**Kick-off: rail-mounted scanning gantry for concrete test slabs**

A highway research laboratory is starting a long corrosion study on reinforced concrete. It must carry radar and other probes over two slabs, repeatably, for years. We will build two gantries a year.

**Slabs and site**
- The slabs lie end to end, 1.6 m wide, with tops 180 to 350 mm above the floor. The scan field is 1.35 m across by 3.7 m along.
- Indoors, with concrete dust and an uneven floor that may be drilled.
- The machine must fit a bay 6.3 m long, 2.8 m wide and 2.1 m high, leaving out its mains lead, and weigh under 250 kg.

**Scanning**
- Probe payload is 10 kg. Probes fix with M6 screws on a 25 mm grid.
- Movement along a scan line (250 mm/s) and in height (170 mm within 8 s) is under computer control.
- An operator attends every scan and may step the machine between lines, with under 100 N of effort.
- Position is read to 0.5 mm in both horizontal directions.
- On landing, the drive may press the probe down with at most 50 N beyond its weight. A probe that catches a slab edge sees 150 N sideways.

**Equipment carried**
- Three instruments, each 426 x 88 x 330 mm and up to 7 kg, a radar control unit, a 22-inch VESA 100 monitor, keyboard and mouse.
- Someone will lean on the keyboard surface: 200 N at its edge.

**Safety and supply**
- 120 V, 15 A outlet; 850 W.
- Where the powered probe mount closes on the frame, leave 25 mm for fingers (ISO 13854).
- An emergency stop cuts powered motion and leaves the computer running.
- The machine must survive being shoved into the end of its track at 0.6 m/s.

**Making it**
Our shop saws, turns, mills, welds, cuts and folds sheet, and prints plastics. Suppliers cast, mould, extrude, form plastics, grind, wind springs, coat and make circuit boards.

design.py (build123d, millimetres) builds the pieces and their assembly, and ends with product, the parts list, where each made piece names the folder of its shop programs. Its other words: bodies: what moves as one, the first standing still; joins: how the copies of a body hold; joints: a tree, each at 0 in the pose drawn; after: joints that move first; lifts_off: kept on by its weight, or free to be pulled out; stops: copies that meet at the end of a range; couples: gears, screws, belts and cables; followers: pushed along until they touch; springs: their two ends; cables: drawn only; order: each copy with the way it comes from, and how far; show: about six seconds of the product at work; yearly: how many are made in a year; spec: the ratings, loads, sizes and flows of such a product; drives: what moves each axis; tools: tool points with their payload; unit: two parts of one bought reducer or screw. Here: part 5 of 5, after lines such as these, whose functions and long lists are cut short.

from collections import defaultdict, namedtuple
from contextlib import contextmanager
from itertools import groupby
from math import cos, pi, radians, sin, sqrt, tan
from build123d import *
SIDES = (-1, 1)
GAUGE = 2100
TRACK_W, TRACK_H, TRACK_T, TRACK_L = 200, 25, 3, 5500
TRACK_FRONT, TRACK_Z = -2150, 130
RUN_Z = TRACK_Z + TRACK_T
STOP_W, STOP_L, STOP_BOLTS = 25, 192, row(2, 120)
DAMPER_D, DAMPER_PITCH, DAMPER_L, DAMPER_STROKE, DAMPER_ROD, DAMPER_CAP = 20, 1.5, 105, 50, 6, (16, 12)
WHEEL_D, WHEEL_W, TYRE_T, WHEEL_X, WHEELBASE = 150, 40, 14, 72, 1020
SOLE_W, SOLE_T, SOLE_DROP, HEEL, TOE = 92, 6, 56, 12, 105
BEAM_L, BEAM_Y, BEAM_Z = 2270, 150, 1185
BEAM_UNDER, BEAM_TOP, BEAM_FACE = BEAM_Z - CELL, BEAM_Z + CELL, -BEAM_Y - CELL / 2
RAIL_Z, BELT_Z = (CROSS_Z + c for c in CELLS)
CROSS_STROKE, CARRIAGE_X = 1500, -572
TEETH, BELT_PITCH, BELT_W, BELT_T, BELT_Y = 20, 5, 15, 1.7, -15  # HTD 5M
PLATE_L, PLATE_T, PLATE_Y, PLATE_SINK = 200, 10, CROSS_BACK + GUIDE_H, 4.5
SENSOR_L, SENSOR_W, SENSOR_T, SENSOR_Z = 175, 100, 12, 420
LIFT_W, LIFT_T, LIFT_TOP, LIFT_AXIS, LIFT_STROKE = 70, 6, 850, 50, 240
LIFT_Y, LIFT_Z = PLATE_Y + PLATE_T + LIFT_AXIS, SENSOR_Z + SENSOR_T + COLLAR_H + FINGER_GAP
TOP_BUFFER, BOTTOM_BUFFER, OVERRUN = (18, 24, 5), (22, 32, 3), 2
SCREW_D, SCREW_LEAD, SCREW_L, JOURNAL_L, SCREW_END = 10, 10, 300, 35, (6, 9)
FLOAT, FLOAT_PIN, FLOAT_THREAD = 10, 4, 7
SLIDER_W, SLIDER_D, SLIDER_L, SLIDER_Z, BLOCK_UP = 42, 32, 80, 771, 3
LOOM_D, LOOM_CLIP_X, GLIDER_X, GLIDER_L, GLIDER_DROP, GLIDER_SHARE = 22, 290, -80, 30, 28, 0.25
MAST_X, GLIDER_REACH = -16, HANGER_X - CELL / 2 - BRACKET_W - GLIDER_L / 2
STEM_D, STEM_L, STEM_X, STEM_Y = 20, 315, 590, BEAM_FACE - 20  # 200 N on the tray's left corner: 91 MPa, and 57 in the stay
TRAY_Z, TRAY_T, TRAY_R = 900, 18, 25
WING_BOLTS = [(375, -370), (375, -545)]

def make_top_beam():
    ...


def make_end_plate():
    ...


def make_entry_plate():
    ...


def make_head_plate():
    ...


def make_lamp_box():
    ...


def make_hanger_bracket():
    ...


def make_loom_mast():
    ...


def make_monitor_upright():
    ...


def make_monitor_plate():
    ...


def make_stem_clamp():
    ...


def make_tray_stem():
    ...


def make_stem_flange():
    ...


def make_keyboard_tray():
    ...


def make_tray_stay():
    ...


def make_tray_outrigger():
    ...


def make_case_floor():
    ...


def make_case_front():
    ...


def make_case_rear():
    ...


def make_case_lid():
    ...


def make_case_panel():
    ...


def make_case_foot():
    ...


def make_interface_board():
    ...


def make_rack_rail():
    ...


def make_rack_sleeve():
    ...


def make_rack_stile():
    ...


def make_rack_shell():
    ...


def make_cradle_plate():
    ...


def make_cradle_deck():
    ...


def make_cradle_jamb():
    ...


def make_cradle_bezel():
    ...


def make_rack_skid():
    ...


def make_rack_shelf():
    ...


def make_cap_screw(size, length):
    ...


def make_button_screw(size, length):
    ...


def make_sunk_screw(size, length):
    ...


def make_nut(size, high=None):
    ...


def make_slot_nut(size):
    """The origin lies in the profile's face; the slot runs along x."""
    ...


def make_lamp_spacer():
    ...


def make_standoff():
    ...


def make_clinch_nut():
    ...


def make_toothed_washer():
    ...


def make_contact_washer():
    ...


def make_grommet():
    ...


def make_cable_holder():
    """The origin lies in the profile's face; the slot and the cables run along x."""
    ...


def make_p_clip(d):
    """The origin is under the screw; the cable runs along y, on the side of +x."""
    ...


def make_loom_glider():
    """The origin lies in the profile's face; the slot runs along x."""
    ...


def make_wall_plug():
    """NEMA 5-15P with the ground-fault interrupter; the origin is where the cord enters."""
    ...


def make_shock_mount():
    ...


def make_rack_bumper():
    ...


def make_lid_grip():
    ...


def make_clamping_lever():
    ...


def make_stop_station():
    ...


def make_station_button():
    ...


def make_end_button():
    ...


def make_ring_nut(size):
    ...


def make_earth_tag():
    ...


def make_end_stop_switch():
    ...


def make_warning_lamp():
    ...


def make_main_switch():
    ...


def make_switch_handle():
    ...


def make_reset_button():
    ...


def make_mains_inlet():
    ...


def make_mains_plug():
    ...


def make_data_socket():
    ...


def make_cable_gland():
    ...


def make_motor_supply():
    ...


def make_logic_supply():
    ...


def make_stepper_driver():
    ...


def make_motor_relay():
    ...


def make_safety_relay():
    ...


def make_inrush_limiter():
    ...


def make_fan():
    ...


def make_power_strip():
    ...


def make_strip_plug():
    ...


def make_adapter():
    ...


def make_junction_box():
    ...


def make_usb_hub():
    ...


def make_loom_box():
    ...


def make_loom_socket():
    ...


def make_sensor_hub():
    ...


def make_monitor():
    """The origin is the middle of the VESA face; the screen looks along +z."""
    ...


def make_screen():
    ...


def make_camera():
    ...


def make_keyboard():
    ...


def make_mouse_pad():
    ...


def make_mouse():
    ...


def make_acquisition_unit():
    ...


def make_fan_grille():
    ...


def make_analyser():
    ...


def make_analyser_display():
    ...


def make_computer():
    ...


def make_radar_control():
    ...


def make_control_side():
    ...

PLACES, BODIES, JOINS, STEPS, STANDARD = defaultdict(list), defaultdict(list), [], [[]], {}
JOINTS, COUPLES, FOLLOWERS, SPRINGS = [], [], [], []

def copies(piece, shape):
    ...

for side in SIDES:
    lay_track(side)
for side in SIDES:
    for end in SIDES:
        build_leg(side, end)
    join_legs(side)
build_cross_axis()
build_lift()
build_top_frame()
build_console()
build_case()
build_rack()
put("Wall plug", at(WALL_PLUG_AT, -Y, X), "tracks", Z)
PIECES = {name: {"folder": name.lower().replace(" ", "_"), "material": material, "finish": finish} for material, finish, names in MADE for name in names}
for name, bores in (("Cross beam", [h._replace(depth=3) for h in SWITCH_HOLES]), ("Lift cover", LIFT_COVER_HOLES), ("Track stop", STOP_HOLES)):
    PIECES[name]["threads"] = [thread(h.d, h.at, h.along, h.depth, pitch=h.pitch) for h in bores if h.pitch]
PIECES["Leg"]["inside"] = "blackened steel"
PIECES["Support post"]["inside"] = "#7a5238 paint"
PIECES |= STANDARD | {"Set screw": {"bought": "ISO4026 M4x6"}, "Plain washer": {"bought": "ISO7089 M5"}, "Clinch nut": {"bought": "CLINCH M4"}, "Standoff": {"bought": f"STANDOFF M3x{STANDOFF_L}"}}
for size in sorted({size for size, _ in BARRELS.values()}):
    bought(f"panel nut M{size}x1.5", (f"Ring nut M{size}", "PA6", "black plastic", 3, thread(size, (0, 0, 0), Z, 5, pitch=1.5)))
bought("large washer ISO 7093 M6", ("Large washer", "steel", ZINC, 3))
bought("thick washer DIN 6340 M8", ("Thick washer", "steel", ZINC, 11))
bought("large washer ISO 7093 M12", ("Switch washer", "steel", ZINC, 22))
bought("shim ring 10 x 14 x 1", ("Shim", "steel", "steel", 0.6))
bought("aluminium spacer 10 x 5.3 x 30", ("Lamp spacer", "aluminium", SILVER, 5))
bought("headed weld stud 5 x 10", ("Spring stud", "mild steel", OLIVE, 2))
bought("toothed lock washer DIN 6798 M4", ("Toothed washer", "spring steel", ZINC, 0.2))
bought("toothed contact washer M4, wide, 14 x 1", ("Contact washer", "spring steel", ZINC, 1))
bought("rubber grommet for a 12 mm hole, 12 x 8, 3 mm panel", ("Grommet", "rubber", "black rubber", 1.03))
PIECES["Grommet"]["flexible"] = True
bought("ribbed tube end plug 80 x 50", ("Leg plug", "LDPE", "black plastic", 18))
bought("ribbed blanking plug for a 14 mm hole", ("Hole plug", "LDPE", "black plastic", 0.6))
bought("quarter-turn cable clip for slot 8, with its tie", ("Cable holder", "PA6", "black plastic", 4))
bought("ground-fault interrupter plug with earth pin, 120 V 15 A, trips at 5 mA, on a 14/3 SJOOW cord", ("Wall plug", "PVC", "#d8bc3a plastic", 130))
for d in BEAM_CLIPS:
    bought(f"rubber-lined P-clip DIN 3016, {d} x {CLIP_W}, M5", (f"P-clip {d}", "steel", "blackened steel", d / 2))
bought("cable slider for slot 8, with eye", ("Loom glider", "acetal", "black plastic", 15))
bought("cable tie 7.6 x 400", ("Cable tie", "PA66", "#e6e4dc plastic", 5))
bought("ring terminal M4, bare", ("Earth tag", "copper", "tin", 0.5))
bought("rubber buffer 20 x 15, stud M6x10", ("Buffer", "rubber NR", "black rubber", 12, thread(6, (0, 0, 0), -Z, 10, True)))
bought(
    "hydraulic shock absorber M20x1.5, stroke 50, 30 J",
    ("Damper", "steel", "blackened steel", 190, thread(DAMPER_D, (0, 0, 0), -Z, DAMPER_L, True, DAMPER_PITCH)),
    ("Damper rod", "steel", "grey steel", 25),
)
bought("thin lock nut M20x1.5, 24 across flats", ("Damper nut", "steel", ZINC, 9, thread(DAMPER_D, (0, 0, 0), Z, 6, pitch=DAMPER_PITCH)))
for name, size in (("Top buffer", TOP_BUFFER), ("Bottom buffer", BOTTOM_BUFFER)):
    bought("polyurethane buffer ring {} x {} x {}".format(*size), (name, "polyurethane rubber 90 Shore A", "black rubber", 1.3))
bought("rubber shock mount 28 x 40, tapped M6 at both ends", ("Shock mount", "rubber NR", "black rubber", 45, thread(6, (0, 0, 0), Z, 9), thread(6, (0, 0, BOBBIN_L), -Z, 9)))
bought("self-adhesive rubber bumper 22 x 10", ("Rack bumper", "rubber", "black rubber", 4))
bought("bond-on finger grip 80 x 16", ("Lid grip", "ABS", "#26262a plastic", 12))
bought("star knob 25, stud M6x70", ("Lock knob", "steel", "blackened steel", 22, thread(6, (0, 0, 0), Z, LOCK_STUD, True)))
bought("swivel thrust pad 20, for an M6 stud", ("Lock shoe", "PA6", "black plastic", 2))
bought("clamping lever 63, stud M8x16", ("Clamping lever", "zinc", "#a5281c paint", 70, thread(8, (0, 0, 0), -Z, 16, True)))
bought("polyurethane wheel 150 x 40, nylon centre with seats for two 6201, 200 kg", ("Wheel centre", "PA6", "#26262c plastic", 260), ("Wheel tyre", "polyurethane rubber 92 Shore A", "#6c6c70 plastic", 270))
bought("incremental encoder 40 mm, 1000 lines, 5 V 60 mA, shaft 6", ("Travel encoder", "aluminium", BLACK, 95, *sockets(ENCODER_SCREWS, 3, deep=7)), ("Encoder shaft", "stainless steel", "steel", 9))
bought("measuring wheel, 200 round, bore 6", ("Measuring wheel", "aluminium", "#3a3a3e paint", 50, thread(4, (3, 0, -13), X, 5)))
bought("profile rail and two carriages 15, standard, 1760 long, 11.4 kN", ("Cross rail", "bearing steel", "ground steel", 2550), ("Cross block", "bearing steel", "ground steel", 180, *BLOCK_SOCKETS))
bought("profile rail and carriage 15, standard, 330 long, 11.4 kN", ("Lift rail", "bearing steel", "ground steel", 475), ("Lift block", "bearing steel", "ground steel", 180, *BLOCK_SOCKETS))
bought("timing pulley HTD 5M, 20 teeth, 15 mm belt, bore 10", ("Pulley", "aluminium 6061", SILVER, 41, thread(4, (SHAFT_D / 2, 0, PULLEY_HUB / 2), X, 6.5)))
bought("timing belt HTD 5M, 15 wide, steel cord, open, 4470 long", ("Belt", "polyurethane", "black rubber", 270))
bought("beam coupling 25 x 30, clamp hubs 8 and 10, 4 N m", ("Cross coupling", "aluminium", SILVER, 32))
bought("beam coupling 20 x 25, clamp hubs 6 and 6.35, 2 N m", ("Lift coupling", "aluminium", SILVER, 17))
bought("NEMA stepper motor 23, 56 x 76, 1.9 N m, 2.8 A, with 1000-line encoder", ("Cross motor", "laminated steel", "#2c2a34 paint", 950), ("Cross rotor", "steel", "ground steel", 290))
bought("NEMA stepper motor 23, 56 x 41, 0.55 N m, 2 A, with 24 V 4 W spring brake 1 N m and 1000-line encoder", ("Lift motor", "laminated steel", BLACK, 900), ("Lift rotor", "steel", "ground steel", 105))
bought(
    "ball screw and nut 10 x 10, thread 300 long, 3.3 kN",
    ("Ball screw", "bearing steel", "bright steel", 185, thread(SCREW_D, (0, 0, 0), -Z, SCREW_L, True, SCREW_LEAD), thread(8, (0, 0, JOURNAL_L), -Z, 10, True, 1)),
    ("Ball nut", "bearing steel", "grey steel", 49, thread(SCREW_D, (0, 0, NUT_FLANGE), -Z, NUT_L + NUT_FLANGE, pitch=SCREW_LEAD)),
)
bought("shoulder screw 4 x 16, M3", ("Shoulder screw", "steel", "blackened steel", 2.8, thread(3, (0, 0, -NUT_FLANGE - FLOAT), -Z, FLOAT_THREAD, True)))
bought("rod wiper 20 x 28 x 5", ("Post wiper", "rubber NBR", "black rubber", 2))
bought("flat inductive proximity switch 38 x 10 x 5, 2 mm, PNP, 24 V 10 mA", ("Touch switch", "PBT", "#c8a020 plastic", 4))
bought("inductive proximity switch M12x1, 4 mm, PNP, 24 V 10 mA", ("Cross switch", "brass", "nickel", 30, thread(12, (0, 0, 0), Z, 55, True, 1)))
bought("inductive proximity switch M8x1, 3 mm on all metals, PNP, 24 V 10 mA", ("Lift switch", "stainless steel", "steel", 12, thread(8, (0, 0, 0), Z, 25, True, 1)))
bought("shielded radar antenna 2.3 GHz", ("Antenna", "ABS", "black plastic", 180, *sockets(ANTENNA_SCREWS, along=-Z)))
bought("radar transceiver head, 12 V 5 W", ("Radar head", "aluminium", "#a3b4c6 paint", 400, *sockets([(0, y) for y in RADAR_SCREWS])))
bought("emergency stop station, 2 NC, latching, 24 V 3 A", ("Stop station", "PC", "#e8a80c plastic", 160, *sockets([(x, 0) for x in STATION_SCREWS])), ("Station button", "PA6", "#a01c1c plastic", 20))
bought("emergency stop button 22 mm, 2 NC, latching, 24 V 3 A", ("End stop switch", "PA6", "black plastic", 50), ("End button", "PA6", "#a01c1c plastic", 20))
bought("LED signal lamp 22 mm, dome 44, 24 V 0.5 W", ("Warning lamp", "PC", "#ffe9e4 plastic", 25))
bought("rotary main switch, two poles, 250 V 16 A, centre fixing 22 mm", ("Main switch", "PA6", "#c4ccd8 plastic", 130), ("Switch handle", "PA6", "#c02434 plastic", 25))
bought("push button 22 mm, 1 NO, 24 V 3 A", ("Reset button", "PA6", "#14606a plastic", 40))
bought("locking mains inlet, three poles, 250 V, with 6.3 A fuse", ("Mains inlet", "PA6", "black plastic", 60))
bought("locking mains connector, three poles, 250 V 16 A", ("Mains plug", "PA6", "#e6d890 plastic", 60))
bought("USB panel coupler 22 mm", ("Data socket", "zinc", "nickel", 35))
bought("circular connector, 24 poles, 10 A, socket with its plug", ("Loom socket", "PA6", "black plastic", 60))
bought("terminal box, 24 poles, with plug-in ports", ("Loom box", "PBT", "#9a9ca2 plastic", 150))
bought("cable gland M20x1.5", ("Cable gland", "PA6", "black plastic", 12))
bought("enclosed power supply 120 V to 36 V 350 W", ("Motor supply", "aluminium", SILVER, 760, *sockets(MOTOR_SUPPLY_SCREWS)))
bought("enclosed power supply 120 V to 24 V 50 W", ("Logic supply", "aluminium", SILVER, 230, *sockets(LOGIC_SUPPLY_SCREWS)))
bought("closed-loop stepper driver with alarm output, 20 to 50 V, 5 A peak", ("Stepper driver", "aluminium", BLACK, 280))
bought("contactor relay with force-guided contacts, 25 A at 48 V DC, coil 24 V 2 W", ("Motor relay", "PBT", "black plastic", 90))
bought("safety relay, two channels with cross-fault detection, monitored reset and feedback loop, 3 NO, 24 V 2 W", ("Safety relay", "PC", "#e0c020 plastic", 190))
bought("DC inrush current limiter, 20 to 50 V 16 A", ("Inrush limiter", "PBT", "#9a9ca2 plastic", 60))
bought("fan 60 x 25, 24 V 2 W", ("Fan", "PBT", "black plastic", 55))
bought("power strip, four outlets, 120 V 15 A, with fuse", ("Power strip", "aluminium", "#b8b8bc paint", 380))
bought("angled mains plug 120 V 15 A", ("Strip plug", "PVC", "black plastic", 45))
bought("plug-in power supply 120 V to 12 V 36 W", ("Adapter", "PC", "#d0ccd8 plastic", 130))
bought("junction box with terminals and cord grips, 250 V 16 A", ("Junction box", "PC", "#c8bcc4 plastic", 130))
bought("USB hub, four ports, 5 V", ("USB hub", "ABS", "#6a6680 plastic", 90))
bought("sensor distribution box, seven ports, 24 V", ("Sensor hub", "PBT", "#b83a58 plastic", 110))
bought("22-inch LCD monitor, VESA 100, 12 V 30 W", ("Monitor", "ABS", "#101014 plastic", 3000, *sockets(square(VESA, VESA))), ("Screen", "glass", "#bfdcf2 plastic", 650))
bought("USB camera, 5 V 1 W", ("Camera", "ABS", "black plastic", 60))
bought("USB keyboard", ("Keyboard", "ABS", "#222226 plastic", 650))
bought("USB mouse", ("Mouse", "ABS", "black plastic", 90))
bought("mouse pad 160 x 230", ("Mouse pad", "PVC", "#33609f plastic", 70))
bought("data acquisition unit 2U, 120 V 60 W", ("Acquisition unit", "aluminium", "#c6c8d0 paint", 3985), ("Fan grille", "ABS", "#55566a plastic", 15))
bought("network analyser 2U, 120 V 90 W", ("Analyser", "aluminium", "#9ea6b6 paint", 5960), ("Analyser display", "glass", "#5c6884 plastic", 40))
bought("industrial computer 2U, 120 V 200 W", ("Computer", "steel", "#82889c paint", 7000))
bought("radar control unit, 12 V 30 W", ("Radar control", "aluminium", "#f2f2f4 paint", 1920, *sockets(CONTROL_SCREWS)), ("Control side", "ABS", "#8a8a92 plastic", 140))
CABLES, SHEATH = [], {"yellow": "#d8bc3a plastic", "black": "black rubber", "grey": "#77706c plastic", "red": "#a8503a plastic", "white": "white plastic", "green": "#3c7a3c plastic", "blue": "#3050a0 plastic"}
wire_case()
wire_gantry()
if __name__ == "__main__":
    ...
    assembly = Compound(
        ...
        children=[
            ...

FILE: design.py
            *copies("Loom box", make_loom_box()),  # Loom box
            *copies("Button screw M3x6", make_button_screw(3, 6)),  # Button screw M3x6
            *copies("Loom mast", make_loom_mast()),  # Loom mast
            *copies("P-clip 22", make_p_clip(22)),  # P-clip 22
            *copies("P-clip 9", make_p_clip(9)),  # P-clip 9
            *copies("Nut M5", make_nut(5)),  # Nut M5
            *copies("Loom glider", make_loom_glider()),  # Loom glider
            *copies("Top beam", make_top_beam()),  # Top beam
            *copies("Slot nut M6", make_slot_nut(6)),  # Slot nut M6
            *copies("Cable holder", make_cable_holder()),  # Cable holder
            *copies("Contact washer", make_contact_washer()),  # Contact washer
            *copies("Earth tag", make_earth_tag()),  # Earth tag
            *copies("Hanger bracket", make_hanger_bracket()),  # Hanger bracket
            *copies("Cap screw M8x16", make_cap_screw(8, 16)),  # Cap screw M8x16
            *copies("Clamping lever", make_clamping_lever()),  # Clamping lever
            *copies("End plate", make_end_plate()),  # End plate
            *copies("Entry plate", make_entry_plate()),  # Entry plate
            *copies("Button screw M8x20", make_button_screw(8, 20)),  # Button screw M8x20
            *copies("Cable gland", make_cable_gland()),  # Cable gland
            *copies("Ring nut M20", make_ring_nut(20)),  # Ring nut M20
            *copies("End stop switch", make_end_stop_switch()),  # End stop switch
            *copies("End button", make_end_button()),  # End button
            *copies("Ring nut M22", make_ring_nut(22)),  # Ring nut M22
            *copies("Head plate", make_head_plate()),  # Head plate
            *copies("Grommet", make_grommet()),  # Grommet
            *copies("Lamp spacer", make_lamp_spacer()),  # Lamp spacer
            *copies("Lamp box", make_lamp_box()),  # Lamp box
            *copies("Warning lamp", make_warning_lamp()),  # Warning lamp
            *copies("Button screw M5x45", make_button_screw(5, 45)),  # Button screw M5x45
            *copies("Power strip", make_power_strip()),  # Power strip
            *copies("Button screw M5x12", make_button_screw(5, 12)),  # Button screw M5x12
            *copies("Junction box", make_junction_box()),  # Junction box
            *copies("USB hub", make_usb_hub()),  # USB hub
            *copies("Sensor hub", make_sensor_hub()),  # Sensor hub
            *copies("Strip plug", make_strip_plug()),  # Strip plug
            *copies("Adapter", make_adapter()),  # Adapter
            *copies("Monitor upright", make_monitor_upright()),  # Monitor upright
            *copies("Cap screw M8x55", make_cap_screw(8, 55)),  # Cap screw M8x55
            *copies("Stem clamp", make_stem_clamp()),  # Stem clamp
            *copies("Cap screw M6x50", make_cap_screw(6, 50)),  # Cap screw M6x50
            *copies("Stem flange", make_stem_flange()),  # Stem flange
            *copies("Tray stem", make_tray_stem()),  # Tray stem
            *copies("Keyboard tray", make_keyboard_tray()),  # Keyboard tray
            *copies("Button screw M6x35", make_button_screw(6, 35)),  # Button screw M6x35
            *copies("Button screw M4x25", make_button_screw(4, 25)),  # Button screw M4x25
            *copies("Tray outrigger", make_tray_outrigger()),  # Tray outrigger
            *copies("Sunk screw M6x35", make_sunk_screw(6, 35)),  # Sunk screw M6x35
            *copies("Stop station", make_stop_station()),  # Stop station
            *copies("Station button", make_station_button()),  # Station button
            *copies("Cap screw M6x35", make_cap_screw(6, 35)),  # Cap screw M6x35
            *copies("Tray stay", make_tray_stay()),  # Tray stay
            *copies("Button screw M6x16", make_button_screw(6, 16)),  # Button screw M6x16
            *copies("Monitor plate", make_monitor_plate()),  # Monitor plate
            *copies("Sunk screw M5x16", make_sunk_screw(5, 16)),  # Sunk screw M5x16
            *copies("Monitor", make_monitor()),  # Monitor
            *copies("Screen", make_screen()),  # Screen
            *copies("Button screw M4x12", make_button_screw(4, 12)),  # Button screw M4x12
            *copies("Camera", make_camera()),  # Camera
            *copies("Mouse pad", make_mouse_pad()),  # Mouse pad
            *copies("Keyboard", make_keyboard()),  # Keyboard
            *copies("Mouse", make_mouse()),  # Mouse
            *copies("Case foot", make_case_foot()),  # Case foot
            *copies("Case floor", make_case_floor()),  # Case floor
            *copies("Standoff", make_standoff()),  # Standoff
            *copies("Case front", make_case_front()),  # Case front
            *copies("Clinch nut", make_clinch_nut()),  # Clinch nut
            *copies("Case rear", make_case_rear()),  # Case rear
            *copies("Toothed washer", make_toothed_washer()),  # Toothed washer
            *copies("Button screw M4x16", make_button_screw(4, 16)),  # Button screw M4x16
            *copies("Nut M4", make_nut(4)),  # Nut M4
            *copies("Case panel", make_case_panel()),  # Case panel
            *copies("Mains inlet", make_mains_inlet()),  # Mains inlet
            *copies("Ring nut M30", make_ring_nut(30)),  # Ring nut M30
            *copies("Main switch", make_main_switch()),  # Main switch
            *copies("Switch handle", make_switch_handle()),  # Switch handle
            *copies("Reset button", make_reset_button()),  # Reset button
            *copies("Data socket", make_data_socket()),  # Data socket
            *copies("Loom socket", make_loom_socket()),  # Loom socket
            *copies("Fan", make_fan()),  # Fan
            *copies("Button screw M4x35", make_button_screw(4, 35)),  # Button screw M4x35
            *copies("Motor supply", make_motor_supply()),  # Motor supply
            *copies("Button screw M4x8", make_button_screw(4, 8)),  # Button screw M4x8
            *copies("Logic supply", make_logic_supply()),  # Logic supply
            *copies("Stepper driver", make_stepper_driver()),  # Stepper driver
            *copies("Motor relay", make_motor_relay()),  # Motor relay
            *copies("Inrush limiter", make_inrush_limiter()),  # Inrush limiter
            *copies("Safety relay", make_safety_relay()),  # Safety relay
            *copies("Interface board", make_interface_board()),  # Interface board
            *copies("Button screw M3x8", make_button_screw(3, 8)),  # Button screw M3x8
            *copies("Case lid", make_case_lid()),  # Case lid
            *copies("Lid grip", make_lid_grip()),  # Lid grip
            *copies("Mains plug", make_mains_plug()),  # Mains plug
            *copies("Rack skid", make_rack_skid()),  # Rack skid
            *copies("Rack shell", make_rack_shell()),  # Rack shell
            *copies("Rack rail", make_rack_rail()),  # Rack rail
            *copies("Rack sleeve", make_rack_sleeve()),  # Rack sleeve
            *copies("Rack stile", make_rack_stile()),  # Rack stile
            *copies("Rack bumper", make_rack_bumper()),  # Rack bumper
            *copies("Rack shelf", make_rack_shelf()),  # Rack shelf
            *copies("Radar control", make_radar_control()),  # Radar control
            *copies("Control side", make_control_side()),  # Control side
            *copies("Button screw M6x45", make_button_screw(6, 45)),  # Button screw M6x45
            *copies("Nut M6", make_nut(6)),  # Nut M6
            *copies("Computer", make_computer()),  # Computer
            *copies("Analyser", make_analyser()),  # Analyser
            *copies("Acquisition unit", make_acquisition_unit()),  # Acquisition unit
            *copies("Analyser display", make_analyser_display()),  # Analyser display
            *copies("Fan grille", make_fan_grille()),  # Fan grille
            *copies("Cradle plate", make_cradle_plate()),  # Cradle plate
            *copies("Cradle deck", make_cradle_deck()),  # Cradle deck
            *copies("Cradle jamb", make_cradle_jamb()),  # Cradle jamb
            *copies("Cradle bezel", make_cradle_bezel()),  # Cradle bezel
            *copies("Button screw M5x10", make_button_screw(5, 10)),  # Button screw M5x10
            *copies("Shock mount", make_shock_mount()),  # Shock mount
            *copies("Wall plug", make_wall_plug()),  # Wall plug
        ]
    )

TRAVEL_END = STOP_W + DAMPER_CAP[1] + WHEELBASE / 2 + TOE  # with the dampers pushed home
TRAVEL = [TRACK_FRONT + TRAVEL_END, TRACK_FRONT + TRACK_L - TRAVEL_END]
CROSS = [s * CROSS_STROKE / 2 - CARRIAGE_X for s in SIDES]
LIFT = [-LIFT_STROKE - OVERRUN, OVERRUN]
GLIDE = [s * GLIDER_REACH - GLIDER_X for s in SIDES]
SCAN_LINE, SCAN_DROP = 150, 130

product = {
    "name": "Rail-mounted NDE scanning gantry",
    "yearly": 2,  # a laboratory machine, built to order
    "pieces": PIECES,
    "bodies": dict(BODIES),
    "joins": JOINS,
    "joints": [
        {"name": "travel", "type": "slide", "on": "tracks", "moves": "gantry", "at": [GAUGE / 2, 0, RUN_Z], "axis": [0, 1, 0], "range": TRAVEL, "lifts_off": True},
        {"name": "cross", "type": "slide", "on": "gantry", "moves": "carriage", "at": [CARRIAGE_X, PLATE_Y, RAIL_Z], "axis": [1, 0, 0], "range": CROSS},
        {"name": "lift", "type": "slide", "on": "carriage", "moves": "lift nut", "at": [CARRIAGE_X, LIFT_Y, SLIDER_Z], "axis": [0, 0, 1], "range": LIFT},
        {"name": "float", "type": "slide", "on": "lift nut", "moves": "sensor", "at": [CARRIAGE_X, LIFT_Y, SLIDER_Z], "axis": [0, 0, 1], "range": [0, FLOAT], "after": {"lift": -SCAN_DROP}},
        {"name": "glider", "type": "slide", "on": "gantry", "moves": "glider", "at": [GLIDER_X, BEAM_Y, BEAM_UNDER], "axis": [1, 0, 0], "range": GLIDE},
        *JOINTS,
    ],
    "stops": [
        *[{"joint": "travel", "at": end, "between": [f"Sole-{k}", f"Damper rod-{k}"]} for k, end in enumerate(TRAVEL, 1)],
        *[{"joint": "glider", "at": end, "between": ["Loom glider-1", f"Hanger bracket-{k}"]} for k, end in enumerate(GLIDE, 1)],
        {"joint": "lift", "at": LIFT[0], "between": ["Slider-1", "Bottom buffer-1"]},
        {"joint": "lift", "at": LIFT[1], "between": ["Ball nut-1", "Top buffer-1"]},
        {"joint": "float", "at": 0, "between": ["Shoulder screw-1", "Ball nut-1"]},
        {"joint": "float", "at": FLOAT, "between": ["Slider-1", "Ball nut-1"]},
    ],
    "couples": [
        {"follows": "drive pulley", "drive": "cross", "ratio": -360 / (TEETH * BELT_PITCH), "between": ["Pulley-1", "Belt clamp-1"], "belt": "Belt-1"},
        {"follows": "idler pulley", "drive": "drive pulley", "between": ["Pulley-2", "Pulley-1"], "belt": "Belt-1"},
        {"follows": "lift screw", "drive": "lift", "ratio": -360 / SCREW_LEAD, "between": ["Ball screw-1", "Ball nut-1"], "unit": True},
        {"follows": "glider", "drive": "cross", "ratio": GLIDER_SHARE, "cable": True},
        *COUPLES,
    ],
    "followers": FOLLOWERS,
    "springs": SPRINGS,
    # Cross: the driver is set to half the motor's current; 0.95 N m on a pitch radius of 15.9 gives 60 N, and no more.
    # Lift: the whole 0.55 N m on a lead of 10 gives 310 N; a 608 bears 685 N along its axis, and the left wheels stay down to 550 N.
    "drives": [
        {"joint": "cross", "by": ["Cross motor-1", "Cross rotor-1"], "rated": 60, "peak": 60, "speed": 300},
        {"joint": "lift", "by": ["Lift motor-1", "Lift rotor-1"], "rated": 155, "peak": 310, "speed": 30, "brake": True},
    ],
    "tools": [{"on": "Sensor plate-1", "at": [CARRIAGE_X, LIFT_Y, SENSOR_Z], "payload_kg": 10}],
    # 120 V 15 A: ground-fault plug, trailing lead, junction box, power strip; from there the case (6.3 A fuse, main switch), the rack and two 12 V adapters (monitor, radar).
    # 36 V 9.7 A: motor supply, through both motor relays in series and the inrush limiter, to both drivers (5 A peak each; the cross motor is limited to 1.4 A a phase, the lift motor 2).
    # 24 V 2.2 A: logic supply, to the interface board, which feeds safety relay, brake, lamps, fan and switches. 5 V 0.15 A: the board's regulator.
    # Cross motor and its encoder: driver 1, by two leads along the rear beam. Lift motor and its encoder: driver 2, by the yellow loom.
    # Each driver's alarm output returns to the board; the lift's also drops the brake, by a transistor in series with its output.
    # Lift brake, both lift switches and the touch switch: the board's brake output and inputs, by the loom. Cross switches: the board's inputs, through the sensor hub.
    # Travel encoder: the board's counter inputs, by a lead down the front right leg. Lamps, fan and the radar's trigger: the board's outputs.
    # The stop buttons open both channels of the safety relay, which drops both motor relays and the brake; it takes the reset button only once both relays report open.
    # Earth: from the junction box to the entry plate and both beams, and on to the rack and its shelf; from the case's inlet to the floor stud, both supplies and the panel.
    "cables": CABLES,
    "order": STEPS[0],
    "show": [
        {"move": {"travel": -900, "cross": CROSS[0]}, "seconds": 1.5},
        {"move": {"lift": -SCAN_DROP}, "seconds": 1},
        {"move": {"cross": CROSS[1]}, "seconds": 2},
        {"move": {"travel": -900 - SCAN_LINE}, "seconds": 0.5},
        {"move": {"cross": CROSS[0]}, "seconds": 2},
        {"move": {"lift": 0}, "seconds": 1},
        {"move": {"travel": 0, "cross": 0}, "seconds": 1.5},
    ],
    "spec": {
        "grams": 215000,
        "volts": 120,
        "watts": 850,
        "mates": [["Monitor plate-1", "VESA 100"], ["Drive housing-1", "NEMA 23"], ["Motor mount-1", "NEMA 23"]],
        "loads": [{"on": "Keyboard tray-1", "newtons": 200, "way": [0, 0, -1], "at": [STEM_X + WING_BOLTS[1][0], STEM_Y + WING_BOLTS[1][1], TRAY_Z]}],
    },
}
